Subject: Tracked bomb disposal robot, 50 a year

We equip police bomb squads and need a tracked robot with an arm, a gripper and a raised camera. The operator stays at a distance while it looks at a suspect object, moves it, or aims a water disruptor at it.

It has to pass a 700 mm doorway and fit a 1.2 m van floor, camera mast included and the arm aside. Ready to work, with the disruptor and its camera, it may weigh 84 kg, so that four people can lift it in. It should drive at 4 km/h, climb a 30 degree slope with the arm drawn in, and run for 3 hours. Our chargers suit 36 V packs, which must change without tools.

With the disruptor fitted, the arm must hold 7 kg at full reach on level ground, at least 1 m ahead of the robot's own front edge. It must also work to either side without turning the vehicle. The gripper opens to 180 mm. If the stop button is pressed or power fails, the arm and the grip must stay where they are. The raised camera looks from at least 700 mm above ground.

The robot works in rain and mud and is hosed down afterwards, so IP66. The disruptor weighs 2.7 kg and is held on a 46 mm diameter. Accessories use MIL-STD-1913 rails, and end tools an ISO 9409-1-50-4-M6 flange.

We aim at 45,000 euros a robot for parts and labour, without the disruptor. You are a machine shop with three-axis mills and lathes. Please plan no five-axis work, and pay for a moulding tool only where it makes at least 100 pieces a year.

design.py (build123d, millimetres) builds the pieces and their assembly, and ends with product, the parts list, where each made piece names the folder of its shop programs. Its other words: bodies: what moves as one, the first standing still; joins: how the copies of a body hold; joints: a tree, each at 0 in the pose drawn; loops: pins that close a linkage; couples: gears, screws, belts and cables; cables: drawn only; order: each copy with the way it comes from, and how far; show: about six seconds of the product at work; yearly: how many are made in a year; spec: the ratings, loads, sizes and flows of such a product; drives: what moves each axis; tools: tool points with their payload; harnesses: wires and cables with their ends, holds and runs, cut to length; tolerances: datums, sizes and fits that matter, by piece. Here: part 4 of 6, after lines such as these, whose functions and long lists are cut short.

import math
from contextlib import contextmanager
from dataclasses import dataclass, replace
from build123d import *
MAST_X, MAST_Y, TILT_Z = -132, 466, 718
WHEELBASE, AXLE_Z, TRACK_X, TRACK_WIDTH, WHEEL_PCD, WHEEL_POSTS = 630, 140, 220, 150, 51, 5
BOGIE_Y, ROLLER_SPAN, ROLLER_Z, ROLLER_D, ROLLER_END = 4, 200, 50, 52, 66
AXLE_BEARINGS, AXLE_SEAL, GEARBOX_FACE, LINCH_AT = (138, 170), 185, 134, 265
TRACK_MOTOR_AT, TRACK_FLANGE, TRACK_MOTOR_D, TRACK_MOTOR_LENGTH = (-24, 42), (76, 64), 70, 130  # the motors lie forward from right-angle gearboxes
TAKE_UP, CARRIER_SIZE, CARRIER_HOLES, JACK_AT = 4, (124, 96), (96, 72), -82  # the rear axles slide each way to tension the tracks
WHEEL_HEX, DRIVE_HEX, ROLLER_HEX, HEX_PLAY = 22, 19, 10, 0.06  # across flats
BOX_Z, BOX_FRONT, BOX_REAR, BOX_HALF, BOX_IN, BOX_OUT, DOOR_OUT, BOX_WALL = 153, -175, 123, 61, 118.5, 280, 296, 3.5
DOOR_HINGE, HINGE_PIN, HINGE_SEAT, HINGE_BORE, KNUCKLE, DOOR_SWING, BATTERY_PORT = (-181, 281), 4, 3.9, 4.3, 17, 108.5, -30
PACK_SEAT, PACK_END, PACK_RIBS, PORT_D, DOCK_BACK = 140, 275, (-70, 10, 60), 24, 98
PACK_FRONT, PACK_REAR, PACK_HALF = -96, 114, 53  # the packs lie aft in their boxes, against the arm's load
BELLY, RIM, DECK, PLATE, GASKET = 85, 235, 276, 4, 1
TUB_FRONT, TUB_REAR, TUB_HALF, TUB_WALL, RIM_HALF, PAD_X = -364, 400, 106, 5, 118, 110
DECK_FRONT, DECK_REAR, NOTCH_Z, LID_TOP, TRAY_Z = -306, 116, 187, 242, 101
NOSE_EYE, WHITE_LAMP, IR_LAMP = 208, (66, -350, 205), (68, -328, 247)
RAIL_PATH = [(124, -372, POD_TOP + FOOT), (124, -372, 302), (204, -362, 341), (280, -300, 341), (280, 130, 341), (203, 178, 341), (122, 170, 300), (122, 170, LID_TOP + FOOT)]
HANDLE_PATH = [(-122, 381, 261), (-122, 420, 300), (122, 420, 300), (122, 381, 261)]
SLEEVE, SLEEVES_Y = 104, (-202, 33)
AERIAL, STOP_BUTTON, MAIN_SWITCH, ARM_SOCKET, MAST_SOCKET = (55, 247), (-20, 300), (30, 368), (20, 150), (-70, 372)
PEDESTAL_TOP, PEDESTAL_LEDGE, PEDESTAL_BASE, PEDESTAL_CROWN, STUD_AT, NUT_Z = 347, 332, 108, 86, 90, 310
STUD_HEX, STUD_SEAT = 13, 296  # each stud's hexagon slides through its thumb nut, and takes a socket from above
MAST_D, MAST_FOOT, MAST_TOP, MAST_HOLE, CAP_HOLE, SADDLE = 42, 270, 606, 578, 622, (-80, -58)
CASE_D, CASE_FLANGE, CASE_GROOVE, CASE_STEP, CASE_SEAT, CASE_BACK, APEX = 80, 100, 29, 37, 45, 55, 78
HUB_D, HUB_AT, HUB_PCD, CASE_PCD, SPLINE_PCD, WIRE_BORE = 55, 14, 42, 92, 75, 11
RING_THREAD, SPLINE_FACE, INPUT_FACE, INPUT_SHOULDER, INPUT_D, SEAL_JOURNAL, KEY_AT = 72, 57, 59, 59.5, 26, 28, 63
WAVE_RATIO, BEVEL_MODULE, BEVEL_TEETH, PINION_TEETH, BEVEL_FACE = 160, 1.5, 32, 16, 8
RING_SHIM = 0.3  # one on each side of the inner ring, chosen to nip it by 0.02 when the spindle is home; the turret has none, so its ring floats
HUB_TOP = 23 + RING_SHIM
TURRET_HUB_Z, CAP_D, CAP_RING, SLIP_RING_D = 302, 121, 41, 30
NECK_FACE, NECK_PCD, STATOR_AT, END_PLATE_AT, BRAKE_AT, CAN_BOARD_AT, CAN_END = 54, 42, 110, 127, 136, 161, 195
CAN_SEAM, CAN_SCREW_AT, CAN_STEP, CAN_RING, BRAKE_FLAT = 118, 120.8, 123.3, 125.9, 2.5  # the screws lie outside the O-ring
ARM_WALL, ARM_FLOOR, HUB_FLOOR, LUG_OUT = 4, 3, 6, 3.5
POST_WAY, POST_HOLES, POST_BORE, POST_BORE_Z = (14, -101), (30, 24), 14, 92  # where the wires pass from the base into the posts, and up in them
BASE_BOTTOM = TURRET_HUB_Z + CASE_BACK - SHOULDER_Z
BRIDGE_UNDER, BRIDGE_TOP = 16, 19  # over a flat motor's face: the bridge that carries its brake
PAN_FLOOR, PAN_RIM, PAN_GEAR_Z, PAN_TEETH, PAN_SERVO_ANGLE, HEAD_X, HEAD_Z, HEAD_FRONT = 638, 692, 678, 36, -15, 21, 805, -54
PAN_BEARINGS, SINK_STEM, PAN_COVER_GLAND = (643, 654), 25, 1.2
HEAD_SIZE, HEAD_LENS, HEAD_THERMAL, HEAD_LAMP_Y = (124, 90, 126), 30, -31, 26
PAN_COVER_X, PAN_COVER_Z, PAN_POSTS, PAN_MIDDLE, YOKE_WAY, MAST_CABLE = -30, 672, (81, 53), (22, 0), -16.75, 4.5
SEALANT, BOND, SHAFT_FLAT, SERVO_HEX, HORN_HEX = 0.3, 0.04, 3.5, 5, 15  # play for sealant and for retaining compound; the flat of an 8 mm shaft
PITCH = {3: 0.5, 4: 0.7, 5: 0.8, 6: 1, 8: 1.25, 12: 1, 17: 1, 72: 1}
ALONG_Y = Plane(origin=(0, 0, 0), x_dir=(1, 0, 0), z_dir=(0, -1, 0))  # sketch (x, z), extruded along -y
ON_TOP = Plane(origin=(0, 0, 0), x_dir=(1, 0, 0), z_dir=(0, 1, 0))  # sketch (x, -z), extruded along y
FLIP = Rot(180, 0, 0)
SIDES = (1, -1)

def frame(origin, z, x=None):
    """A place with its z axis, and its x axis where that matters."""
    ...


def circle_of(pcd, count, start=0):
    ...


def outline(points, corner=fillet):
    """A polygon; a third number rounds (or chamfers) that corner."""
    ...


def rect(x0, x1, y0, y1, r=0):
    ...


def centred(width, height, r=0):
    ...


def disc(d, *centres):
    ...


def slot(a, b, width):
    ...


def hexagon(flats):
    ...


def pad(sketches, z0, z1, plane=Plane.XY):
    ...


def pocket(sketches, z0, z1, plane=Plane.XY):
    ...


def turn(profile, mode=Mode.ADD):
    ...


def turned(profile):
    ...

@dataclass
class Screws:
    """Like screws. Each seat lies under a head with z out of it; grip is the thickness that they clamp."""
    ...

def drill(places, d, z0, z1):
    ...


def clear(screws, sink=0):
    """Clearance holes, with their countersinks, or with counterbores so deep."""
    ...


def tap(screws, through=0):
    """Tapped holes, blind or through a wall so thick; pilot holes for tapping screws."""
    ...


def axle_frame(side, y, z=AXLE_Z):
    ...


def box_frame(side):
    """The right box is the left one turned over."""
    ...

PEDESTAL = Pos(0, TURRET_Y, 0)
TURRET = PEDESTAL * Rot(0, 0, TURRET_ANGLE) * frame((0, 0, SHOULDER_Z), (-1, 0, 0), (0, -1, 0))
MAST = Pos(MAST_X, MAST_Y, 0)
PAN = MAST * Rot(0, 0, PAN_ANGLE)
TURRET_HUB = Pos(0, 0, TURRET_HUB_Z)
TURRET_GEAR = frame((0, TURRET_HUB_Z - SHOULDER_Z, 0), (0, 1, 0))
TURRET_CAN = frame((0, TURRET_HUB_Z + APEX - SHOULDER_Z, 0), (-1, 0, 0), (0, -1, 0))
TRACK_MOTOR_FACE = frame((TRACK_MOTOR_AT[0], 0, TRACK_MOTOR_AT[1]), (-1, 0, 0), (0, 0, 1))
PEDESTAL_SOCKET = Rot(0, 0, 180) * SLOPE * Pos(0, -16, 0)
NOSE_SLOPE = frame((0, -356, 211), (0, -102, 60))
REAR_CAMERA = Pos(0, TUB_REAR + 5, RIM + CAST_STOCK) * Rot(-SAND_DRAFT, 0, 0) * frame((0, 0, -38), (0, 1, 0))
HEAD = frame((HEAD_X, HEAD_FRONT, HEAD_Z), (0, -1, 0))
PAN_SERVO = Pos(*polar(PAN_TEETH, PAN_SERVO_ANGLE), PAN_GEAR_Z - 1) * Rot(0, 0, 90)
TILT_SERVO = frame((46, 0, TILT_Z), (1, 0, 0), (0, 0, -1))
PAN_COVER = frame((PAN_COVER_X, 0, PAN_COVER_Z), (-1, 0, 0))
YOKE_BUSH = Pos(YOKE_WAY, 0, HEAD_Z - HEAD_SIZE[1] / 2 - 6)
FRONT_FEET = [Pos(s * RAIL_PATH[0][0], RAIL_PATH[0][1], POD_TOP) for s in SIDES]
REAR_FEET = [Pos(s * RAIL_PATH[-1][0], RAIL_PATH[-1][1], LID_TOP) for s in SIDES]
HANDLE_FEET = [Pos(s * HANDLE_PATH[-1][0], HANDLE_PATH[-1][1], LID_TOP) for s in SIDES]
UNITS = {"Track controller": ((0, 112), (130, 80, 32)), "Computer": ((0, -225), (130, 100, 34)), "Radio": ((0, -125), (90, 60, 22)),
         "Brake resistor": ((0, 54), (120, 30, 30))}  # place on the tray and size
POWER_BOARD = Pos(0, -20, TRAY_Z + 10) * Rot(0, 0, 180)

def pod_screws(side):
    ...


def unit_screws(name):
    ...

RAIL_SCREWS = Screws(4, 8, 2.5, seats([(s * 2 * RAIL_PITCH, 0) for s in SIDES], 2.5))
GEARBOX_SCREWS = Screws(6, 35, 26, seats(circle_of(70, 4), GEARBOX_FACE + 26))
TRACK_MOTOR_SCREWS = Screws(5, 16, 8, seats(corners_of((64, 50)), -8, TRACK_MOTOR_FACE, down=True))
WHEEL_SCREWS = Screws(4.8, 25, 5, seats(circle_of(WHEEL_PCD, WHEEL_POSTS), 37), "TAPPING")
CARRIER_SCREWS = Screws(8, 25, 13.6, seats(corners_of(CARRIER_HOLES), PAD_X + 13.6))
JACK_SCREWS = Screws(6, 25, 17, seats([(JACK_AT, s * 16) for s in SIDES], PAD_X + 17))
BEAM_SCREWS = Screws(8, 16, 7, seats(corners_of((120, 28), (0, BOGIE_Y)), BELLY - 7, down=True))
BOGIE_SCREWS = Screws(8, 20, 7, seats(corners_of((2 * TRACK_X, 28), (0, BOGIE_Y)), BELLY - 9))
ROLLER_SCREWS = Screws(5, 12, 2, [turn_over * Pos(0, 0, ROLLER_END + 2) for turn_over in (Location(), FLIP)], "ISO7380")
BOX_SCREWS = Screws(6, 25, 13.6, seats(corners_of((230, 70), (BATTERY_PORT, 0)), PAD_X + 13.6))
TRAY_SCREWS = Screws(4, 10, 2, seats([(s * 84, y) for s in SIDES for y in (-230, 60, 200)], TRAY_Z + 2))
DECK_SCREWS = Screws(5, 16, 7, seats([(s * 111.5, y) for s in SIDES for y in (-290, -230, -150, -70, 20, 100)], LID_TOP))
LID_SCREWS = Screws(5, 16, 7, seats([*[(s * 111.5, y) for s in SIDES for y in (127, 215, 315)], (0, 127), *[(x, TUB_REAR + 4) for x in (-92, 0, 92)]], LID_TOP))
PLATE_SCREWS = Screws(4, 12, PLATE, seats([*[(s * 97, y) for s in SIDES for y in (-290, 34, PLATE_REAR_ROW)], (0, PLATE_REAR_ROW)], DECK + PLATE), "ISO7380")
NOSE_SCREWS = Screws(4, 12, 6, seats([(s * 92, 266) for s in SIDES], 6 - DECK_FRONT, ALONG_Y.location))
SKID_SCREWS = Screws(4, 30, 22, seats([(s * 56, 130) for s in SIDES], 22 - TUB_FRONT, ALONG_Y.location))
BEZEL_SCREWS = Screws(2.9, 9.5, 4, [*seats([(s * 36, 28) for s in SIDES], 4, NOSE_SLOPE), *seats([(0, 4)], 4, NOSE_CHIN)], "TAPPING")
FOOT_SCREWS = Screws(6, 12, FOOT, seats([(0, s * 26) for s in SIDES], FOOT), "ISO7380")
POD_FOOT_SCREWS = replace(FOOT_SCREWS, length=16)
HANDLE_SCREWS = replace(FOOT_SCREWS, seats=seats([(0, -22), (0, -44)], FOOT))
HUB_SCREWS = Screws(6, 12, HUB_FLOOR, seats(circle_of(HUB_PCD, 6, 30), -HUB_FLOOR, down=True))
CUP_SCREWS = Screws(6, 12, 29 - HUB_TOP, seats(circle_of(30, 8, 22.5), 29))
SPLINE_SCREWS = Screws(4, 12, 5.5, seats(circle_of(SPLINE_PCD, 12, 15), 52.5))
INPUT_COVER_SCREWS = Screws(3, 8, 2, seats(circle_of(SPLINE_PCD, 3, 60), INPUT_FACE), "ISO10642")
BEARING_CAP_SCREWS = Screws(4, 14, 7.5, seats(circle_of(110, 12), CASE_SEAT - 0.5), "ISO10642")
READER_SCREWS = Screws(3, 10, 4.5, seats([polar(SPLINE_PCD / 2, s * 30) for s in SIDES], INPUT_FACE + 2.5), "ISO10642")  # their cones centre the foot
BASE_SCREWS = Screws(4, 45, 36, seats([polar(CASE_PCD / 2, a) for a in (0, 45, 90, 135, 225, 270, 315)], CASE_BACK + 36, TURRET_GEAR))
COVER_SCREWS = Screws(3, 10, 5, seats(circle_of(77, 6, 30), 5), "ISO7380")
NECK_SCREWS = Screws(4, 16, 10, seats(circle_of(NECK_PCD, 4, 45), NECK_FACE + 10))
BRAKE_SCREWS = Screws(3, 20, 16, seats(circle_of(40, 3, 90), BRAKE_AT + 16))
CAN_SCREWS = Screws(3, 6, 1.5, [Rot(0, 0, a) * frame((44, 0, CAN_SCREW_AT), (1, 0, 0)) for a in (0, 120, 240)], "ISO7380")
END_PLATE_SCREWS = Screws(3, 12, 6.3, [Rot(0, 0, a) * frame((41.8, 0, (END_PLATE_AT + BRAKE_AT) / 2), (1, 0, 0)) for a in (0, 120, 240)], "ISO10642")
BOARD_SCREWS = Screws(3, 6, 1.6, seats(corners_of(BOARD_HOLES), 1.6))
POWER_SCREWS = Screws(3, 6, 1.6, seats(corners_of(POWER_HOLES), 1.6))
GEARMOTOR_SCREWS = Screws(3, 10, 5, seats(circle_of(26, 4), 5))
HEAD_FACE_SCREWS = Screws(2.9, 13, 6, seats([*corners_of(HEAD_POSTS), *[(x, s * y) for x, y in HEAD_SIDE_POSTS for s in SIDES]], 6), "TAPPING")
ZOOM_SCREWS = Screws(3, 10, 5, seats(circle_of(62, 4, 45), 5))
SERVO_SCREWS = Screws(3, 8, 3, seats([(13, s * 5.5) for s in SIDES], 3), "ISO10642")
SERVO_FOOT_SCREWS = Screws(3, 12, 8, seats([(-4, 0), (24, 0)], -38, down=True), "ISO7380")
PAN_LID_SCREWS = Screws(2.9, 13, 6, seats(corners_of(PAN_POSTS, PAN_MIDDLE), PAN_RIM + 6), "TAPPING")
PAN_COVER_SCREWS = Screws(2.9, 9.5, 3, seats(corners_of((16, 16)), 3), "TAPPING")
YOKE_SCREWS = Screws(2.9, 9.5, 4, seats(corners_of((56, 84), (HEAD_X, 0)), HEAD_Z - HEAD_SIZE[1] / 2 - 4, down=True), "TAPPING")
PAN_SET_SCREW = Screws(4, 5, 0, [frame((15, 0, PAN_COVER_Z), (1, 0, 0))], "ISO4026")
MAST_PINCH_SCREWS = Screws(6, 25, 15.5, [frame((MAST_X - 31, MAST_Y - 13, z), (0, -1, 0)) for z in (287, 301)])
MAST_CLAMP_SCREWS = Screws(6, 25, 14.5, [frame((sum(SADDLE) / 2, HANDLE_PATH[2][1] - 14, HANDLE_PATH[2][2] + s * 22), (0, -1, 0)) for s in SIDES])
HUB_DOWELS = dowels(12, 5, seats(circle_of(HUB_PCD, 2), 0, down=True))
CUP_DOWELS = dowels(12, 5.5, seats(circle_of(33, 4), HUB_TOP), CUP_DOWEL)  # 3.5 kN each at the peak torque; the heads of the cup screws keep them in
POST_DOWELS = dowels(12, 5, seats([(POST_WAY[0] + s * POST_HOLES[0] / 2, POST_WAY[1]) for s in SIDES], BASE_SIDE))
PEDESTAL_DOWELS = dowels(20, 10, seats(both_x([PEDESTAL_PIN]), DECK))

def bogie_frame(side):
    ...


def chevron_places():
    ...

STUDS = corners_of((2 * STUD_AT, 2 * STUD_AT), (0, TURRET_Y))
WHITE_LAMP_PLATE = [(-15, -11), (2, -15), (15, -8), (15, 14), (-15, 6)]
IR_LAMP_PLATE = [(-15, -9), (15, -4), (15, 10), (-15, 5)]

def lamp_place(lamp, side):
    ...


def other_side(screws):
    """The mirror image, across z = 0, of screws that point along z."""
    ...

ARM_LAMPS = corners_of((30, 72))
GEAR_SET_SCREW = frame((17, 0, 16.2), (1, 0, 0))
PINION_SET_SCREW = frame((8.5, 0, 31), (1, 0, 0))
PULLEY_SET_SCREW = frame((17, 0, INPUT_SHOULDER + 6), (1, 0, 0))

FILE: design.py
def make_encoder_reader():
    with BuildPart() as part:
        pad(disc(83.5) & rect(27.5, 45, -24, 24), INPUT_FACE, INPUT_FACE + 2.5)
        pad(outline([(32.5, INPUT_FACE), (32.5, 80), (11.6, 80), (11.6, 73.5), (28, 73.5), (28, INPUT_FACE)]), -5, 5, ALONG_Y)
        clear(READER_SCREWS)
    return part.part


def make_stator():
    z = STATOR_AT
    return turned([(66, z - 3.5, 1), (66, z), (70 - BOND, z), (70 - BOND, z + 10), (66, z + 10), (66, z + 14, 1), (53, z + 14, 1), (53, z + 10), (51, z + 10), (51, z), (53, z), (53, z - 3.5, 1)])


def make_brake_body():
    with BuildPart() as part:
        pad(disc(46) - disc(12), BRAKE_AT + 3.2, BRAKE_AT + 16)
        pad(disc(5.4, *circle_of(40, 3, 90)), BRAKE_AT, BRAKE_AT + 3.2)
        clear(BRAKE_SCREWS)
    return part.part


def make_brake_disc():
    with BuildPart() as part:
        pad(disc(33), BRAKE_AT + 0.1, BRAKE_AT + 3.1)
        pad(disc(11), BRAKE_AT + 3.1, BRAKE_AT + 8)
        pocket(disc(6) - rect(BRAKE_FLAT, 6, -5, 5), BRAKE_AT, BRAKE_AT + 8)
    return part.part


def make_motor_case(d, length, pilot, screws):
    with BuildPart() as part:
        turn([(0, -length), (d, -length, 1), (d, 0), (pilot, 0), (pilot, 1.5), (8.1, 1.5), (8.1, -8), (12.1, -8), (12.1, -12.1), (0, -12.1)])
        tap(screws, through=6)
    return part.part


def stack_length(stack):
    return sum(length for _, length in stack)


def make_gear_motor(stack):
    gear = make_motor_case(*stack[0], 20, GEARMOTOR_SCREWS)
    with BuildPart() as part:
        add(gear)
        for k, (d, _) in enumerate(stack[1:], 1):
            pad(disc(d), -stack_length(stack[:k + 1]), -stack_length(stack[:k]))
    return part.part


def make_motor_output(length):
    with BuildPart() as part:
        turn([(0, -12), (12, -12), (12, -8.1), (8, -8.1), (8, length, 0.4), (0, length)])
        pocket(rect(-5, 5, SHAFT_FLAT, 6), 3, length)
    return part.part


def make_flat_motor_shaft():
    output = make_motor_output(BRIDGE_UNDER - 0.5)
    with BuildPart() as part:
        add(output)
        pad(disc(5.96), BRIDGE_UNDER - 0.5, BRIDGE_TOP + 9)
        pocket(rect(BRAKE_FLAT - 0.03, 6, -5, 5), BRIDGE_TOP - 1, BRIDGE_TOP + 9)  # the brake's disc floats on this flat
    return part.part


def make_track_gearbox():  # its bevel head passes the tub's slot with the carrier
    face, (width, height) = TRACK_MOTOR_AT[0], TRACK_FLANGE
    head = TRACK_MOTOR_AT[1] + width / 2
    with BuildPart() as part:
        turn([(0, head), (80, head), (80, GEARBOX_FACE), (46.96, GEARBOX_FACE), (46.96, 136), (36.1, 136), (36.1, 114), (44.1, 114), (44.1, 105.9), (0, 105.9)])
        pad(disc(80) & rect(face, face + 8, -height / 2, height / 2), head - width, head)
        pad(disc(70) & rect(face, 50, -height / 2, height / 2), head - width + 12, head - 12)
        pad(disc(38), head - 12, head)
        drill([TRACK_MOTOR_FACE], 40, -6.5, 0)
        tap(GEARBOX_SCREWS, through=12)
        clear(TRACK_MOTOR_SCREWS)
    return part.part


def make_track_motor():
    d, end = TRACK_MOTOR_D, TRACK_MOTOR_LENGTH
    with BuildPart() as part:
        turn([(0, -6), (39.96, -6, 0.5), (39.96, 0), (50, 0), (50, 8), (d, 8), (d, end - 40), (d - 2, end - 40), (d - 2, end - 14), (d - 10, end - 14), (d - 10, end, 2), (0, end)])  # motor, brake, encoder
        pad(centred(*TRACK_FLANGE, 5), 0, 8)
        tap(TRACK_MOTOR_SCREWS.seen_from(TRACK_MOTOR_FACE), through=8)
    return part.part


def make_track_motor_output():
    with BuildPart() as part:
        turn([(0, 106), (44, 106), (44, 113.9), (36, 113.9), (36, 132.5), (0, 132.5)])
        pocket(hexagon(DRIVE_HEX), 111, 133)
    return part.part


def make_servo_case():
    with BuildPart() as part:
        pad(rect(-10, 30, -10, 10, 2), -30, 0)
        turn([(0, 0), (6.1, 0), (6.1, -4), (10.1, -4), (10.1, -7.1), (0, -7.1)], Mode.SUBTRACT)
        tap(SERVO_SCREWS, through=6)
        tap(SERVO_FOOT_SCREWS, through=6)
    return part.part


def make_servo_spline():
    with BuildPart() as part:
        turn([(0, -7), (10, -7), (10, -4.1), (6, -4.1), (6, 7), (3, 7), (3, -1), (0, -1)])
        pocket(disc(8) - hexagon(SERVO_HEX - HEX_PLAY), 1, 7)
    return part.part


def make_servo_horn():
    with BuildPart() as part:
        pad(disc(7.4), 1, 4)
        pad(hexagon(HORN_HEX), 4, 7)
        pocket(hexagon(SERVO_HEX), 1, 7)
    return part.part


def slip_ring_body(*outside):
    turn([(0, outside[0][1]), *outside, (7.1, 0), (7.1, 4), (10.1, 4), (10.1, 8.1), (0, 8.1)])


def slip_ring_rotor(d):
    turn([(0, -8), (d, -8, 0.4), (d, -0.3), (7, -0.3), (7, 4.1), (10, 4.1), (10, 8), (0, 8)])


def make_small_slip_ring_body():
    with BuildPart() as part:
        slip_ring_body((16 - BOND, 20, 0.4), (16 - BOND, 0))
    return part.part


def make_small_slip_ring_rotor():
    with BuildPart() as part:
        slip_ring_rotor(9)
        pad(rect(-6.5, 0, -1, 1), -4.5, -0.3)
    return part.part


def make_turret_slip_ring_body():
    with BuildPart() as part:
        slip_ring_body((SLIP_RING_D, 22, 0.4), (SLIP_RING_D, 2.5), (22, 2.5), (22, 0))
        pad(rect(0, 19, -1.5, 1.5), 17.5, 21.5)
    return part.part


def make_turret_slip_ring_rotor():
    with BuildPart() as part:
        slip_ring_rotor(WIRE_BORE - BOND)
    return part.part


def make_mast_bush():
    return turned([(MAST_D, -2, 0.5), (MAST_D, 0), (MAST_D - 4 - BOND, 0), (MAST_D - 4 - BOND, 8, 1), (30, 8, 1), (30, 2), (MAST_CABLE - 0.1, 2), (MAST_CABLE - 0.1, -2)])


def make_linch_pin():
    with BuildPart() as part:
        pad(disc(6), -13, 18, ON_TOP)
        pad(disc(10), 17.5, 25, ON_TOP)
        with Locations(Pos(0, 21, 0) * Rot(-8, 0, 0) * Pos(0, -16.4, 0)):
            Torus(16.4, 1.4)
    return part.part


def make_thumb_screw():
    return turned([(0, -14), (5, -14), (5, 0), (12, 0), (12, 3), (18, 3, 0.5), (18, 9, 1), (0, 9)])


def make_battery():
    with BuildPart() as part:
        pad(rect(PACK_FRONT, PACK_REAR, -PACK_HALF, PACK_HALF, 5), PACK_SEAT, PACK_END)
        pocket(disc(20.6, (BATTERY_PORT, 0)), PACK_SEAT, PACK_SEAT + 12.5)
    return part.part


def make_pack_dock():  # its tapered nose finds the pack's socket as the pack slides in
    floor, d = BOX_IN + BOX_WALL, PORT_D - 0.1
    return turned([(0, DOCK_BACK), (d, DOCK_BACK, 1), (d, PAD_X - 6.1), (21.7, PAD_X - 6.1), (21.7, PAD_X - 3.9), (d, PAD_X - 3.9), (d, floor), (34, floor), (34, floor + 3), (26, floor + 3), (26, PACK_SEAT),
                   (20, PACK_SEAT), (20, PACK_SEAT + 12, 3), (0, PACK_SEAT + 12)])


def make_unit(name):
    (x, y), (width, length, height) = UNITS[name]
    with BuildPart() as part:
        pad(Pos(x, y) * centred(width + 18, length, 3), TRAY_Z + 2, TRAY_Z + 5)
        pad(Pos(x, y) * centred(width, length, 3), TRAY_Z + 5, TRAY_Z + 2 + height)
        clear(unit_screws(name))
    return part.part


def make_socket(d, flange):
    return turned([(0, -8), (d, -8), (d, 0), (flange, 0), (flange, 3, 0.5), (d, 3), (d, 13), (0, 13)])


def make_plug(d, nut, length):
    return turned([(0, 13), (d, 13), (d, 3.5), (nut, 3.5, 1), (nut, 14, 1), (nut - 4, 14), (nut - 4, 17), (nut - 2, 17), (nut - 2, length - 14), (nut - 10, length - 8), (nut - 12, length), (0, length)])


def make_angled_plug():
    with BuildPart() as part:
        turn([(0, 13), (12, 13), (12, 3.5), (21, 3.5, 1), (21, 14, 1), (17, 14), (17, 28, 3), (0, 28)])
        pad(disc(11, (0, 21)), 0, 26, ALONG_Y)
    return part.part


def make_dust_cap():
    return turned([(0, 13), (12, 13), (12, 3.5), (20, 3.5, 1), (20, 19, 2), (6, 19), (6, 24, 1), (0, 24)])


def make_aerial():
    return turned([(0, -9), (12, -9), (12, 0), (20, 0), (20, 12, 2), (14, 12), (14, 104, 1.5), (0, 104)])


def make_stop_button():
    return turned([(0, -32), (15, -32), (15, -13), (16, -13), (16, 0), (20, 0), (20, 5), (13, 5), (13, 12), (30, 12, 1), (30, 24, 4), (0, 24)])


def make_main_switch():
    return turned([(0, -18), (10, -18), (10, -10), (12, -10), (12, 0), (17, 0), (17, 3, 1), (10, 3), (10, 6, 1), (0, 6)])


def make_sheet(width, length, thick):
    with BuildPart() as part:
        pad(centred(width, length), 0, thick)
    return part.part


def make_tie_mount():
    with BuildPart() as part:
        pad(centred(12, 12, 1), 0, 1)
        pad(centred(8, 4), 1, 3.6)
        pocket(centred(4, 4), 1, 2.5)
    return part.part


def make_lamp(d):
    return turned([(0, -12), (d, -12), (d, 3), (d - 2, 3), (d - 5, 4), (0, 4)])


def make_lamp_plate(points, d):
    with BuildPart() as part:
        pad(outline([(*p, 2) for p in points]) - disc(d + 0.3), -1, 1)
    return part.part


def make_white_lamp_plate():
    return make_lamp_plate(WHITE_LAMP_PLATE, 14)


def make_infrared_lamp_plate():
    return make_lamp_plate(IR_LAMP_PLATE, 8)


def make_small_camera():
    return turned([(0, -22), (22, -22), (22, 10, 1), (16, 10), (12, 7), (0, 8)])


def make_zoom_camera():
    with BuildPart() as part:
        pad(centred(52, 52, 3), -72, 0)
        turn([(0, 0), (40, 0), (40, 3), (34, 3), (24, 0.5), (0, 2)])
        tap(ZOOM_SCREWS, through=7)
    return part.part


def make_lamp_bar():
    with BuildPart() as part:
        pad(slot((-10, 0), (10, 0), 18.2), -6, 5)
        with Locations((-9, 0, 1), (9, 0, 1)):
            Sphere(6.5)
    return part.part


def make_lamp_ring():
    with BuildPart() as part:
        pad(centred(66, 64, 4) + [slot((-15, s * 36), (15, s * 36), 12.4) for s in SIDES] - centred(54, 54), -1.6, 0)
        pad(disc(11.8, *ARM_LAMPS), 0, 7)
    return part.part


def make_binding_post():
    return turned([(0, -10), (8, -10), (8, 0), (13, 0), (13, 4), (7, 4), (7, 7), (12, 7), (11, 17, 1), (0, 17)])


def make_accessory_module():
    with BuildPart() as part:
        pad(rect(-44, 0, 12, 44, 2), 3, 25)
    return part.part


def make_disruptor():  # a bought accessory: its outside only
    lock = Rot(0, 0, 25) * frame((0, 0, -50), (1, 0, 0))
    with BuildPart() as part:
        turn([(0, -332), (18, -332, 1), (18, -304), (38, -304, 4), (38, -272), (77, -272, 2), (77, -254), (75.5, -254), (75.5, -252), (77, -252), (77, -236), (75.5, -236), (75.5, -234), (77, -234), (77, -92),
              (60, -76), (60, -46), (54, -46), (54, -40), (57, -40), (57, -18), (59, -18), (59, 18, 1), (46, 18), (46, 212), (44.5, 212), (44.5, 214), (46, 214), (46, 224), (44, 224), (35, 340, 1), (26, 340), (26, 315), (0, 315)])
        for z in (216.5, 220):
            pocket(disc(50) - disc(45), z, z + 1)
        pocket(slot((0, 0), (-14, 0), 6), 26, 32, lock)  # bayonet slot and its pin
        pad(disc(5.5), 25, 34, lock)
        pocket(disc(2, *circle_of(59.5, 36)), -15, 15)  # knurled ring
    return part.part


# ======== Where each copy stands, what carries it, and when it goes in ========
PLACES, BODIES, JOINS, JOINTS, COUPLES, BENCHES = {}, {"hull": []}, [], [], [], [[]]
UP, DOWN = (0, 0, 1), (0, 0, -1)


def point(place, at=(0, 0, 0)):
    return [round(v, 4) for v in (place * Pos(*at)).position]


def heading(place, way=UP):
    return [round(v, 6) for v in (place * Pos(*way)).position - place.position]


def new_copy(piece, body, place):
    PLACES.setdefault(piece, []).append(place)
    name = f"{piece}-{len(PLACES[piece])}"
    BODIES.setdefault(body, []).append(name)
    return name


def put(names, place, way=UP, travel=40, **how):
    if "path" in how:
        how["path"] = [heading(place, move) for move in how["path"]]
    elif BENCHES[-1] and "in_place" not in how:
        how.update({"from": heading(place, way), "travel": travel})
    BENCHES[-1].append({"put": names, **how})


def fit(piece, body, place=Location(), way=UP, travel=40, join=None, **how):
    """Puts one copy in, from its own direction `way`; join: (kind, other copy)."""
    name = new_copy(piece, body, place)
    put([name], place, way, travel, **how)
    if join:
        JOINS.append([name, join[1], join[0]])
    return name


def fit_pair(pieces, bodies, place, way=UP, travel=40, pressed=(), bonded=()):
    """The fixed and the moving part of a unit, and the copies that they are pressed or bonded into."""
    names = [new_copy(piece, body, place) for piece, body in zip(pieces, bodies)]
    put(names, place, way, travel)
    JOINS.extend([name, other, kind] for kind, others in (("press", pressed), ("glue", bonded)) for name, other in zip(names, others) if other)
    return names


def bearing(size, bodies, place, way, pressed, travel=40):
    return fit_pair((f"Bearing {size} outer ring", f"Bearing {size} inner ring"), bodies, place, way, travel, pressed)


SCREW_NAMES = {"ISO4762": "Cap screw M", "ISO7380": "Button screw M", "ISO10642": "Countersunk screw M", "ISO4026": "Set screw M", "TAPPING": "Tapping screw "}
SCREW_SIZES = {}


def screw_in(screws, body, place=Location(), travel=0, aside=None):
    """aside: the way that they are brought into a housing by, before they go along their axes."""
    piece = f"{SCREW_NAMES[screws.kind]}{screws.size}x{screws.length}"
    SCREW_SIZES[piece] = (screws.kind, screws.size, screws.length)
    ways = {}
    for seat in screws.at(place).seats:
        ways.setdefault(tuple(round(v, 3) for v in heading(seat)), (seat, []))[1].append(new_copy(piece, body, seat))
    for seat, names in ways.values():
        along = travel or screws.length + 3
        if aside:
            put(names, place, path=[heading(place.inverse() * seat, (0, 0, along)), aside])
        else:
            put(names, seat, UP, along)
    return names[-1]


def screw_in_with_washers(screws, body, place):
    for seat in screws.at(place).seats:
        fit(f"Washer M{screws.size}", body, seat * Pos(0, 0, -1.6))
    screw_in(screws, body, place)


def nuts_on(screws, body, place=Location()):
    for seat in screws.at(place).seats:
        fit(f"Nut M{screws.size}", body, seat * Pos(0, 0, -screws.grip) * FLIP, travel=20)


def press_in(pins, piece, body, place=Location()):
    for seat in pins.at(place).seats:
        fit(f"Dowel pin {pins.size}x{pins.length}", body, seat, travel=pins.length, join=("press", piece))


@contextmanager
def bench(name, place, way=UP, travel=80, **how):
    """What is fitted inside is built aside, and then put in as one."""
    BENCHES.append([])
    yield
    steps = BENCHES.pop()
    BENCHES[-1].append({"group": name, "steps": steps})
    put(["@" + name], place, way, travel, **how)


def hinge(name, on, moves, place, limits=None, **more):
    JOINTS.append({"name": name, "type": "hinge", "on": on, "moves": moves, "at": point(place), "axis": heading(place), **({"range": limits} if limits else {}), **more})


def depth_of(body):
    """How many joints lie between a body and the hull."""
    return next((1 + depth_of(joint["on"]) for joint in JOINTS if joint["moves"] == body), 0)


def mount_board(piece, body, place, standoff=None, screws=BOARD_SCREWS):
    for seat in screws.at(place).seats if standoff else ():
        fit(standoff, body, seat * Pos(0, 0, -screws.grip))
    board = fit(piece, body, place, travel=90)
    screw_in(screws, body, place)
    return board


def mount_rail(body, place):
    rail = fit("Accessory rail", body, place, travel=15)
    screw_in(RAIL_SCREWS, body, place)
    return rail


CARTRIDGES, CANS, SOCKETS, BRAKES = {}, {}, {}, {}


def socket(name, body, place, piece="Socket"):
    SOCKETS[name] = {"copy": fit(piece, body, place, travel=15), "body": body, "place": place}


def plug_in(name, piece):
    at = SOCKETS[name]
    at["plug"] = fit(piece, at["body"], at["place"], travel=130 if heading(at["place"]) == [0, 0, 1] else 12)


def cartridge(name, place, case_body, hub_body, joint, sense, hub, bevel=True, floats=False, wired=False):
    """One gear cartridge; sense is 1 where the joint turns the case about the cartridge's own z.
    floats: another bearing locates the joint along its axis. wired: wires twist in its spindle."""
    spin, keyed = f"{name} input", place * Rot(0, 0, -90 - 180 / BEVEL_TEETH if bevel else 90)
    case = fit("Gear case", case_body, place)
    fit_pair(("Crossed roller outer ring", "Crossed roller inner ring"), (case_body, hub_body), place * Pos(0, 0, 13), DOWN, pressed=(case, None))
    clamp = fit("Bearing ring", case_body, place, DOWN)
    fit("Lip seal 55", case_body, place * Pos(0, 0, 2.5), DOWN, join=("press", clamp))
    with bench(f"{name} hub", hub, DOWN, 40):
        output = fit("Output hub", hub_body, hub)
        for pins in (HUB_DOWELS, CUP_DOWELS):
            press_in(pins, output, hub_body, hub)
        if not floats:
            fit("Ring shim", hub_body, hub * Pos(0, 0, 13 - RING_SHIM))
    if not floats:
        fit("Ring shim", hub_body, hub * Pos(0, 0, HUB_TOP - RING_SHIM))
    spindle = fit("Hub spindle", hub_body, hub)
    flexspline = fit("Flexspline", hub_body, hub, travel=60)
    screw_in(CUP_SCREWS, hub_body, hub)
    fit("Circular spline", case_body, place)
    screw_in(SPLINE_SCREWS, case_body, place)
    with bench(f"{name} wave generator", place):
        generator = fit("Wave generator", spin, keyed)
        bearing("6702", (spin, hub_body), place * Pos(0, 0, 47), DOWN, (generator, spindle))
        bearing("6702", (spin, hub_body), place * Pos(0, 0, 66), UP, (generator, spindle))
    with bench(f"{name} input cover", place, travel=40):
        cover = fit("Input cover", case_body, place)
        fit("Lip seal 28", case_body, place * Pos(0, 0, INPUT_FACE) * FLIP, DOWN, join=("press", cover))
    screw_in(INPUT_COVER_SCREWS, case_body, place)
    fit("Key", spin, keyed, (-1, 0, 0))
    if bevel:
        apex = keyed * Pos(0, 0, APEX) * FLIP
        wheel = fit("Bevel gear", spin, apex, DOWN)
        screw_in(Screws(3, 4, 0, [GEAR_SET_SCREW], "ISO4026"), spin, apex)
    else:
        wheel = fit("Large pulley", spin, keyed)
        screw_in(Screws(3, 4, 0, [PULLEY_SET_SCREW], "ISO4026"), spin, keyed)
    fit("Encoder ring", hub_body, place, join=("glue", spindle))
    if wired:
        fit("Spindle bush", hub_body, place, join=("glue", spindle))
    hinge(spin, case_body, spin, place * Pos(0, 0, 58))
    COUPLES.append({"follows": spin, "drive": joint, "ratio": sense * WAVE_RATIO, "between": [generator, flexspline], "unit": True})
    CARTRIDGES[name] = {"wheel": wheel, "spindle": spindle, "place": place}
    if bevel:  # beside a pulley it waits for the belt
        encoder_reader(name, case_body)
    return case


def encoder_reader(name, body):
    gear = CARTRIDGES[name]
    gear["reader"] = fit("Encoder reader", body, gear["place"])
    screw_in(READER_SCREWS, body, gear["place"])


def wire_bush(piece, body, hub):
    fit("Hub bush", body, hub * Pos(0, 0, -HUB_FLOOR), DOWN, 10, join=("glue", piece))


def motor_can(name, place, body):
    spin = f"{name} rotor"
    neck = fit("Motor neck", body, place)
    screw_in(NECK_SCREWS, body, place)
    stator = fit("Motor stator", body, place, join=("glue", neck))
    with bench(f"{name} rotor set", place, travel=140):
        shaft = fit("Motor shaft", spin, place)
        rotor = fit("Motor rotor", spin, place, join=("press", shaft))
        bearing("6201", (body, spin), place * Pos(0, 0, 54.5), DOWN, (neck, shaft), 55)
        pinion = fit("Bevel pinion", spin, place, DOWN)
        screw_in(Screws(4, 5, 0, [PINION_SET_SCREW], "ISO4026"), spin, place)
    with bench(f"{name} end plate", place):
        plate = fit("End plate", body, place)
        bearing("608", (body, spin), place * Pos(0, 0, END_PLATE_AT), DOWN, (plate, shaft))
    screw_in(END_PLATE_SCREWS, body, place)
    brake, _ = fit_pair(("Brake body", "Brake disc"), (body, spin), place)
    screw_in(BRAKE_SCREWS, body, place)
    board = mount_board("Servo board", body, place * Pos(0, 0, CAN_BOARD_AT), "Standoff M3x25")
    hinge(spin, body, spin, place * Pos(0, 0, 100))
    COUPLES.append({"follows": spin, "drive": f"{name} input", "ratio": BEVEL_TEETH / PINION_TEETH, "between": [pinion, CARTRIDGES[name]["wheel"]]})
    CANS[name] = {"neck": neck, "stator": stator, "rotor": rotor, "brake": brake, "board": board, "plate": plate, "place": place}


def close_can(name):
    can = CANS[name]
    fit("Can O-ring", "turret", can["place"] * Pos(0, 0, CAN_RING), travel=90)
    fit("Motor can", "turret", can["place"], path=[(0, 0, 100), (-24, 0, 0), (0, 0, 60)])
    screw_in(CAN_SCREWS, "turret", can["place"])


def round_cover(name, place):
    with bench(f"{name} cover", place, travel=25):
        cover = fit("Round cover", "turret", place)
        fit("Cover O-ring", "turret", place * Pos(0, 0, -2.7), DOWN)
    screw_in(COVER_SCREWS, "turret", place)
    return cover


def axle_set(housing, body, place):
    inner, outer = AXLE_BEARINGS
    with bench(f"{body} axle", place, travel=90):
        axle = fit("Axle", body, place)
        bearing("6005", ("hull", body), place * Pos(0, 0, outer), DOWN, (housing, axle), 80)
    bearing("6005", ("hull", body), place * Pos(0, 0, inner), DOWN, (housing, axle), 50)  # pressed by both rings, with the axle's end on the anvil
    fit("Shaft circlip 25", body, place * Pos(0, 0, 136.8), DOWN, join=("snap", axle))
    fit("Lip seal 30", "hull", place * Pos(0, 0, AXLE_SEAL + 6.5) * FLIP, DOWN, 95, join=("press", housing))
    hinge(body, "hull", body, frame(point(place, (0, 0, 160)), (1, 0, 0)))
    return axle


NAMED_SIDES = {"left": 1, "right": -1}


def battery_box(side, s):
    box, leaf, lock = box_frame(s), f"{side} door", f"{side} door screw"
    pin, ear = Pos(s * DOOR_HINGE[1], DOOR_HINGE[0], BOX_Z), box * Pos(BOX_REAR + 10, 0, BOX_OUT + GASKET)
    shell = fit("Side box", "hull", box)
    screw_in_with_washers(BOX_SCREWS, "hull", box)
    fit("Threaded insert", "hull", ear, join=("press", shell))
    with bench(f"{side} dock", box, travel=190):
        fit("Pack dock", "hull", box * Pos(BATTERY_PORT, 0), join=("glue", shell))
        fit("Dock O-ring", "hull", box * Pos(BATTERY_PORT, 0, PAD_X - 5), DOWN)
    fit("Battery", "hull", box, travel=150)
    fit("Door gasket", "hull", box * Pos(0, 0, BOX_OUT), join=("glue", shell))
    door = fit("Box door", leaf, box)
    fit("Hinge pin", "hull", pin * Pos(0, 0, -55), travel=130, join=("press", shell))
    screw = fit("Thumb screw", lock, ear * Pos(0, 0, 5))
    for place in chevron_places():
        for piece in ("Upper chevron", "Lower chevron"):
            fit(piece, leaf, box * place, join=("glue", door))
    JOINTS.append({"name": lock, "type": "screw", "on": "hull", "moves": lock, "at": point(ear), "axis": heading(ear), "pitch": PITCH[5], "range": [0, 20 * 360], "comes_out": True})
    hinge(leaf, "hull", leaf, pin * frame((0, 0, 0), (0, 0, -s)), [0, DOOR_SWING], after={lock: 20 * 360}, holds_by=[screw, door])

def build_hull():
    fit("Hull tub", "hull")
    with bench("electronics", Location(), path=[(0, 0, 90), (0, -110, 0), (0, 0, 100)]):
        fit("Tray", "hull")
        for name in UNITS:
            fit(name, "hull")
            screw_in(unit_screws(name), "hull")
        mount_board("Power board", "hull", POWER_BOARD, "Standoff M3x8", POWER_SCREWS)
    screw_in(TRAY_SCREWS, "hull")
    fit("Rear camera", "hull", REAR_CAMERA)
    with bench("bogies", Location(), DOWN):
        fit("Cross beam", "hull")
        for side, s in NAMED_SIDES.items():
            with bench(f"{side} bogie", Location(), DOWN):
                beam = fit("Bogie", "hull", bogie_frame(s))
                for end, e in (("front", -1), ("rear", 1)):
                    body, place = f"{side} {end} rollers", bogie_frame(s) * Pos(e * ROLLER_SPAN / 2, 0, 0)
                    axle = fit("Roller axle", body, place, travel=90)
                    for half in (place, place * FLIP):
                        bearing("6001", ("hull", body), half * Pos(0, 0, 4), UP, (beam, axle), 70)
                        fit("Roller", body, half, travel=60)
                        fit("Roller washer", body, half * Pos(0, 0, ROLLER_END))
                    screw_in(ROLLER_SCREWS, body, place)
                    hinge(body, "hull", body, place)
        screw_in(BOGIE_SCREWS, "hull")
    screw_in(BEAM_SCREWS, "hull")
    for side, s in NAMED_SIDES.items():
        front, rear = axle_frame(s, -WHEELBASE / 2), frame((0, WHEELBASE / 2, AXLE_Z), (s, 0, 0))
        ahead = frame((0, -WHEELBASE / 2, AXLE_Z), (s, 0, 0), (0, -1, 0))
        with bench(f"{side} drive", rear, travel=120):
            axles = [axle_set(fit("Drive carrier", "hull", rear), f"{side} track", rear)]
            fit("Carrier seal", "hull", rear * Pos(0, 0, PAD_X) * FLIP)
            fit_pair(("Track gearbox", "Track motor output"), ("hull", f"{side} track"), rear, DOWN)
            screw_in(GEARBOX_SCREWS, "hull", rear)
        screw_in_with_washers(CARRIER_SCREWS, "hull", rear)
        put([new_copy("Track motor", "hull", rear * TRACK_MOTOR_FACE)], Location(), path=[(0, -7, 0), (0, 0, 150)])
        screw_in(TRACK_MOTOR_SCREWS, "hull", rear, 65, aside=(0, 150 * s, 0))
        with bench(f"{side} idler set", front):
            axles.append(axle_set(fit(f"{side.title()} pod", "hull", front), f"{side} idler", ahead))
        screw_in(pod_screws(s), "hull", front)
        fit("Jack block", "hull", rear)
        screw_in(JACK_SCREWS, "hull", rear)
        jack = rear * frame((JACK_AT - 20, 0, PAD_X + 8), (-1, 0, 0))
        fit("Nut M8", "hull", jack * Pos(0, 0, -12))
        fit("Hexagon bolt M8x40", "hull", jack, travel=43)
        battery_box(side, s)
        wheels = []
        for body, place, axle in zip((f"{side} track", f"{side} idler"), (rear, ahead), axles):
            middle = place * Pos(0, 0, TRACK_X)
            with bench(f"{body} wheel", middle, travel=150):
                wheels.append(fit("Wheel", body, middle))
                fit("Wheel hub", body, middle, travel=100)
                screw_in(WHEEL_SCREWS, body, middle)
            fit("Linch pin", body, frame(point(place, (0, 0, LINCH_AT)), (s, 0, 0), (0, s, 0)), (0, 1, 0), 30, join=("snap", axle))
        loop = frame((s * TRACK_X, 0, AXLE_Z), (1, 0, 0), (0, -s, 0))
        track = fit("Track", "hull", loop, in_place="wound")
        JOINS.append([track, fit("Cord ply", "hull", loop, in_place="wound"), "overmould"])
        COUPLES.append({"follows": f"{side} idler", "drive": f"{side} track", "between": wheels[::-1], "belt": track})
        for body in (f"{side} front rollers", f"{side} rear rollers"):
            roller = [name for name in BODIES[body] if name.startswith("Roller-")][s > 0]  # the right one of the pair
            COUPLES.append({"follows": body, "drive": f"{side} track", "between": [roller, wheels[0]], "belt": track})
    fit("Hull gasket", "hull", Pos(0, 0, RIM))
    put([new_copy("Stop washer", "hull", seat * Pos(0, 0, RIM - LID_TOP)) for seat in (*DECK_SCREWS.seats, *LID_SCREWS.seats)], Location())
    with bench("deck frame", Location(), travel=40):
        deck = fit("Deck frame", "hull")
        press_in(PEDESTAL_DOWELS, deck, "hull", PEDESTAL)
    screw_in(DECK_SCREWS, "hull")
    fit("Lid strip", "hull", frame((0, DECK_REAR, (RIM + GASKET + LID_TOP) / 2), (0, 1, 0)), join=("glue", deck))
    with bench("nose", Location(), (0, -1, 0), 130):
        nose = fit("Nose", "hull")
        fit("Nose camera", "hull", frame((0, -345, NOSE_EYE), (0, -1, 0)), join=("glue", nose))
        for s in SIDES:
            for piece, lamp in (("White lamp", WHITE_LAMP), ("Infrared lamp", IR_LAMP)):
                fit(piece, "hull", lamp_place(lamp, s), travel=60, join=("glue", nose))
                fit(f"{piece} plate", "hull", lamp_place(lamp, s) * Pos(0, 0, 1) * Rot(0, 90 - 90 * s, 0), (0, 0, s), join=("glue", nose))
        bezel = fit("Nose bezel", "hull", way=(0, -1, 0), join=("glue", nose))
        screw_in(BEZEL_SCREWS, "hull")
        fit("Nose window", "hull", NOSE_SLOPE * Pos(0, 0, 4), join=("glue", bezel))
    JOINS.extend([nose, seat, "glue"] for seat in ("Hull tub-1", deck))  # bedded in silicone, which seals and can be cut; its screws hold it
    screw_in(NOSE_SCREWS, "hull")
    fit("Skid", "hull", way=(0, -1, 0))
    screw_in(SKID_SCREWS, "hull")
    with bench("rear lid", Location(), path=[(0, 2, 0), (0, 0, 80)]):
        fit("Rear lid", "hull")
        socket("arm", "hull", Pos(*ARM_SOCKET, LID_TOP), "Arm socket")
        socket("mast", "hull", Pos(*MAST_SOCKET, LID_TOP))
        fit("Aerial", "hull", Pos(*AERIAL, LID_TOP))
        fit("Main switch", "hull", Pos(*MAIN_SWITCH, LID_TOP))
        fit("Stop button", "hull", Pos(*STOP_BUTTON, LID_TOP))
        fit("Stop button nut", "hull", Pos(*STOP_BUTTON, LID_TOP - 3) * FLIP)
    screw_in(LID_SCREWS, "hull")
    fit("Deck seal", "hull", Pos(0, 0, DECK))
    fit("Deck plate", "hull")
    screw_in(PLATE_SCREWS, "hull")
    tubes = {"Rear handle": ("Handle foot", [HANDLE_SCREWS] * 2, HANDLE_FEET, [frame((0, *HANDLE_PATH[2][1:]), (1, 0, 0))])}
    for k, (side, s) in enumerate(NAMED_SIDES.items()):
        tubes[f"{side.title()} rail"] = ("Rail foot", [POD_FOOT_SCREWS, FOOT_SCREWS], [FRONT_FEET[k], REAR_FEET[k]], [frame((s * RAIL_PATH[3][0], y, RAIL_PATH[3][2]), (0, 1, 0)) for y in SLEEVES_Y])
    for piece, (plate, screws, feet, sleeves) in tubes.items():
        with bench(piece.lower(), Location()):
            tube = fit(piece, "hull")
            for foot in feet:
                fit(plate, "hull", foot, DOWN, join=("weld", tube))  # TIG
            for sleeve in sleeves:
                fit("Rail sleeve", "hull", sleeve, join=("glue", tube), in_place="wound")
        for some, foot in zip(screws, feet):
            screw_in(some, "hull", foot)


def build_mast():
    clamp = fit("Mast clamp", "hull", way=(0, 1, 0), join=("clamp", "Rear handle-1"))
    fit("Mast clamp cap", "hull", way=(0, -1, 0), travel=25)
    screw_in(MAST_CLAMP_SCREWS, "hull", travel=110)
    tube = fit("Mast tube", "hull", MAST, travel=50, join=("clamp", clamp))
    screw_in(MAST_PINCH_SCREWS, "hull")
    fit("Mast bush", "hull", MAST * Pos(0, 0, MAST_FOOT), DOWN, 15, join=("glue", tube))
    cap = fit("Mast cap", "hull", MAST, join=("glue", tube))
    for piece, x, z in ((tube, 17.5, MAST_HOLE), (cap, 14, CAP_HOLE)):
        fit("Cable bush", "hull", MAST * frame((x, 0, z), (1, 0, 0)), travel=10, join=("glue", piece))
    with bench("pan box", PAN):
        box = fit("Pan box", "pan", PAN)
        for z, side in zip(PAN_BEARINGS, (DOWN, UP)):
            outer, _ = bearing("6804", ("pan", "hull"), PAN * Pos(0, 0, z), side, (None, cap), 50)
            JOINS.append([outer, box, "glue"])
        fit("Lip seal 25", "pan", PAN * Pos(0, 0, PAN_FLOOR + 4) * FLIP, join=("glue", box))
        spline = PAN * PAN_SERVO * Rot(0, 0, 180 / PAN_TEETH)
        put([new_copy("Servo case", "pan", PAN * PAN_SERVO), new_copy("Servo spline", "pan pinion", spline)], PAN, travel=60)
        screw_in(SERVO_FOOT_SCREWS, "pan", PAN * PAN_SERVO)
    gear = fit("Pan gear", "hull", PAN * Rot(0, 0, 180))
    screw_in(PAN_SET_SCREW, "hull", PAN * Rot(0, 0, 180))
    fit("Small O-ring", "pan", PAN * PAN_COVER * Pos(0, 0, -PAN_COVER_GLAND / 2), travel=10)
    fit("Pan cover", "pan", PAN * PAN_COVER)
    screw_in(PAN_COVER_SCREWS, "pan", PAN * PAN_COVER)
    pinion = fit("Pan pinion", "pan pinion", spline)
    fit("Washer M3", "pan pinion", PAN * PAN_SERVO * Pos(0, 0, 7))
    screw_in(Screws(3, 6, 0, [Pos(0, 0, 7.8)], "ISO7380"), "pan pinion", PAN * PAN_SERVO)
    fit_pair(("Small slip ring body", "Small slip ring rotor"), ("hull", "pan"), PAN * Pos(0, 0, 684) * FLIP, DOWN, bonded=(cap, None))
    with bench("tilt housing", PAN):
        housing = fit("Tilt housing", "pan", PAN)
        fit("Pan seal", "pan", PAN * Pos(0, 0, PAN_RIM) * FLIP)
        pivot = PAN * frame((-12, 0, TILT_Z), (1, 0, 0))
        pin = fit("Tilt pin", "pan", pivot, join=("glue", housing), path=[(0, 0, 30), (0, -45, 0)])
        fit("Tilt bush", "pan", pivot, DOWN, 15, join=("glue", pin))
        servo = [new_copy("Servo case", "pan", PAN * TILT_SERVO), new_copy("Servo spline", "head", PAN * TILT_SERVO)]
        put(servo, PAN, path=[(-7.5, 0, 0), (0, 0, -50)])
        screw_in(SERVO_SCREWS, "pan", PAN * TILT_SERVO)
    screw_in(PAN_LID_SCREWS, "pan", PAN)
    fit("Small O-ring", "pan", PAN * TILT_SERVO * Pos(0, 0, 2.5), travel=10)
    fit("Servo horn", "head", PAN * TILT_SERVO)
    fit("Driven yoke", "head", PAN, (1, 0, 0))
    screw_in(Screws(3, 8, 3, [TILT_SERVO * Pos(0, 0, 10)]), "head", PAN)
    with bench("idle yoke", PAN, (-1, 0, 0), 40):
        yoke = fit("Idle yoke", "head", PAN)
        fit("Pivot O-ring", "head", pivot * Pos(0, 0, 3.6), travel=10)
        bush = fit("Tilt bush", "head", PAN * YOKE_BUSH, travel=15, join=("glue", yoke))
    head = PAN * HEAD
    fit("Head shell", "head", head, (0, 1, 0), join=("glue", bush))
    screw_in(YOKE_SCREWS, "head", PAN)
    with bench("head face", head):
        face = fit("Head face", "head", head)
        zoom_camera("head", head * Pos(HEAD_LENS, 0, 0), face)
        fit("Thermal camera", "head", head * Pos(HEAD_THERMAL, 0, 0), join=("glue", face))
        for s in SIDES:
            fit("Lamp bar", "head", head * Pos(HEAD_THERMAL + 2, s * HEAD_LAMP_Y, 0), join=("glue", face))
    screw_in(HEAD_FACE_SCREWS, "head", head)
    hinge("pan", "hull", "pan", PAN * Pos(0, 0, 647))
    hinge("pan pinion", "pan", "pan pinion", PAN * PAN_SERVO)
    hinge("tilt", "pan", "head", PAN * frame((HEAD_X, 0, TILT_Z), (-1, 0, 0)), [-45, 90])
    COUPLES.append({"follows": "pan pinion", "drive": "pan", "ratio": 1, "between": [pinion, gear]})


def zoom_camera(body, place, face):
    fit("Zoom camera", body, place, DOWN)
    screw_in(ZOOM_SCREWS, body, place)
    fit("Lens window", body, place * Pos(0, 0, 4), join=("glue", face))


def build_turret():
    hub = PEDESTAL * TURRET_HUB
    with bench("pedestal", PEDESTAL):
        pedestal = fit("Pedestal", "hull", PEDESTAL)
        with bench("turret cartridge", PEDESTAL):
            case = cartridge("turret", TURRET * TURRET_GEAR, "turret", "hull", "turret", 1, hub, floats=True)
            with bench("bearing cap", hub, DOWN):
                fit("Bearing cap", "hull", hub)
                fit("Turret O-ring", "hull", hub * Pos(0, 0, CAP_RING))
            fit_pair(("Turret bearing outer ring", "Turret bearing inner ring"), ("hull", "turret"), hub * Pos(0, 0, CASE_GROOVE), DOWN, pressed=(pedestal, case))
            fit("Retaining ring 80", "turret", hub * Pos(0, 0, CASE_GROOVE - 2.5), DOWN, join=("snap", case))
        screw_in(BEARING_CAP_SCREWS, "hull", hub)
        screw_in(HUB_SCREWS, "hull", hub)
        wire_bush(pedestal, "hull", hub)
        fit("Pedestal seal", "hull", PEDESTAL * Pos(0, 0, DECK + PLATE) * FLIP)
        socket("pedestal", "hull", PEDESTAL * PEDESTAL_SOCKET, "Arm socket")
        fit_pair(("Turret slip ring body", "Turret slip ring rotor"), ("turret", "hull"), TURRET * TURRET_GEAR * Pos(0, 0, APEX + 1), bonded=(None, CARTRIDGES["turret"]["spindle"]))
    for x, y in STUDS:
        fit("Washer M8", "hull", Pos(x, y, STUD_SEAT))
        fit("Thumb nut", "hull", Pos(x, y, NUT_Z), (math.copysign(1, x), 0, 0))
        fit("Stud", "hull", Pos(x, y), travel=80)
    with bench("turret base", TURRET, (0, 1, 0), 60):
        base = fit("Turret base", "turret", TURRET)
        for pins in (POST_DOWELS, other_side(POST_DOWELS)):
            press_in(pins, base, "turret", TURRET)
    screw_in(BASE_SCREWS, "turret", TURRET)
    motor_can("turret", TURRET * TURRET_CAN, "turret")
    hinge("turret", "hull", "turret", PEDESTAL * Pos(0, 0, 330))


def shoulder_housing(side, s):
    housing = fit(f"{side} shoulder housing", "turret", TURRET)
    fit("Core plug", "turret", TURRET * frame((POST_WAY[0], BASE_BOTTOM + 0.5, s * POST_BORE_Z), (0, -1, 0)), travel=10, join=("press", housing))
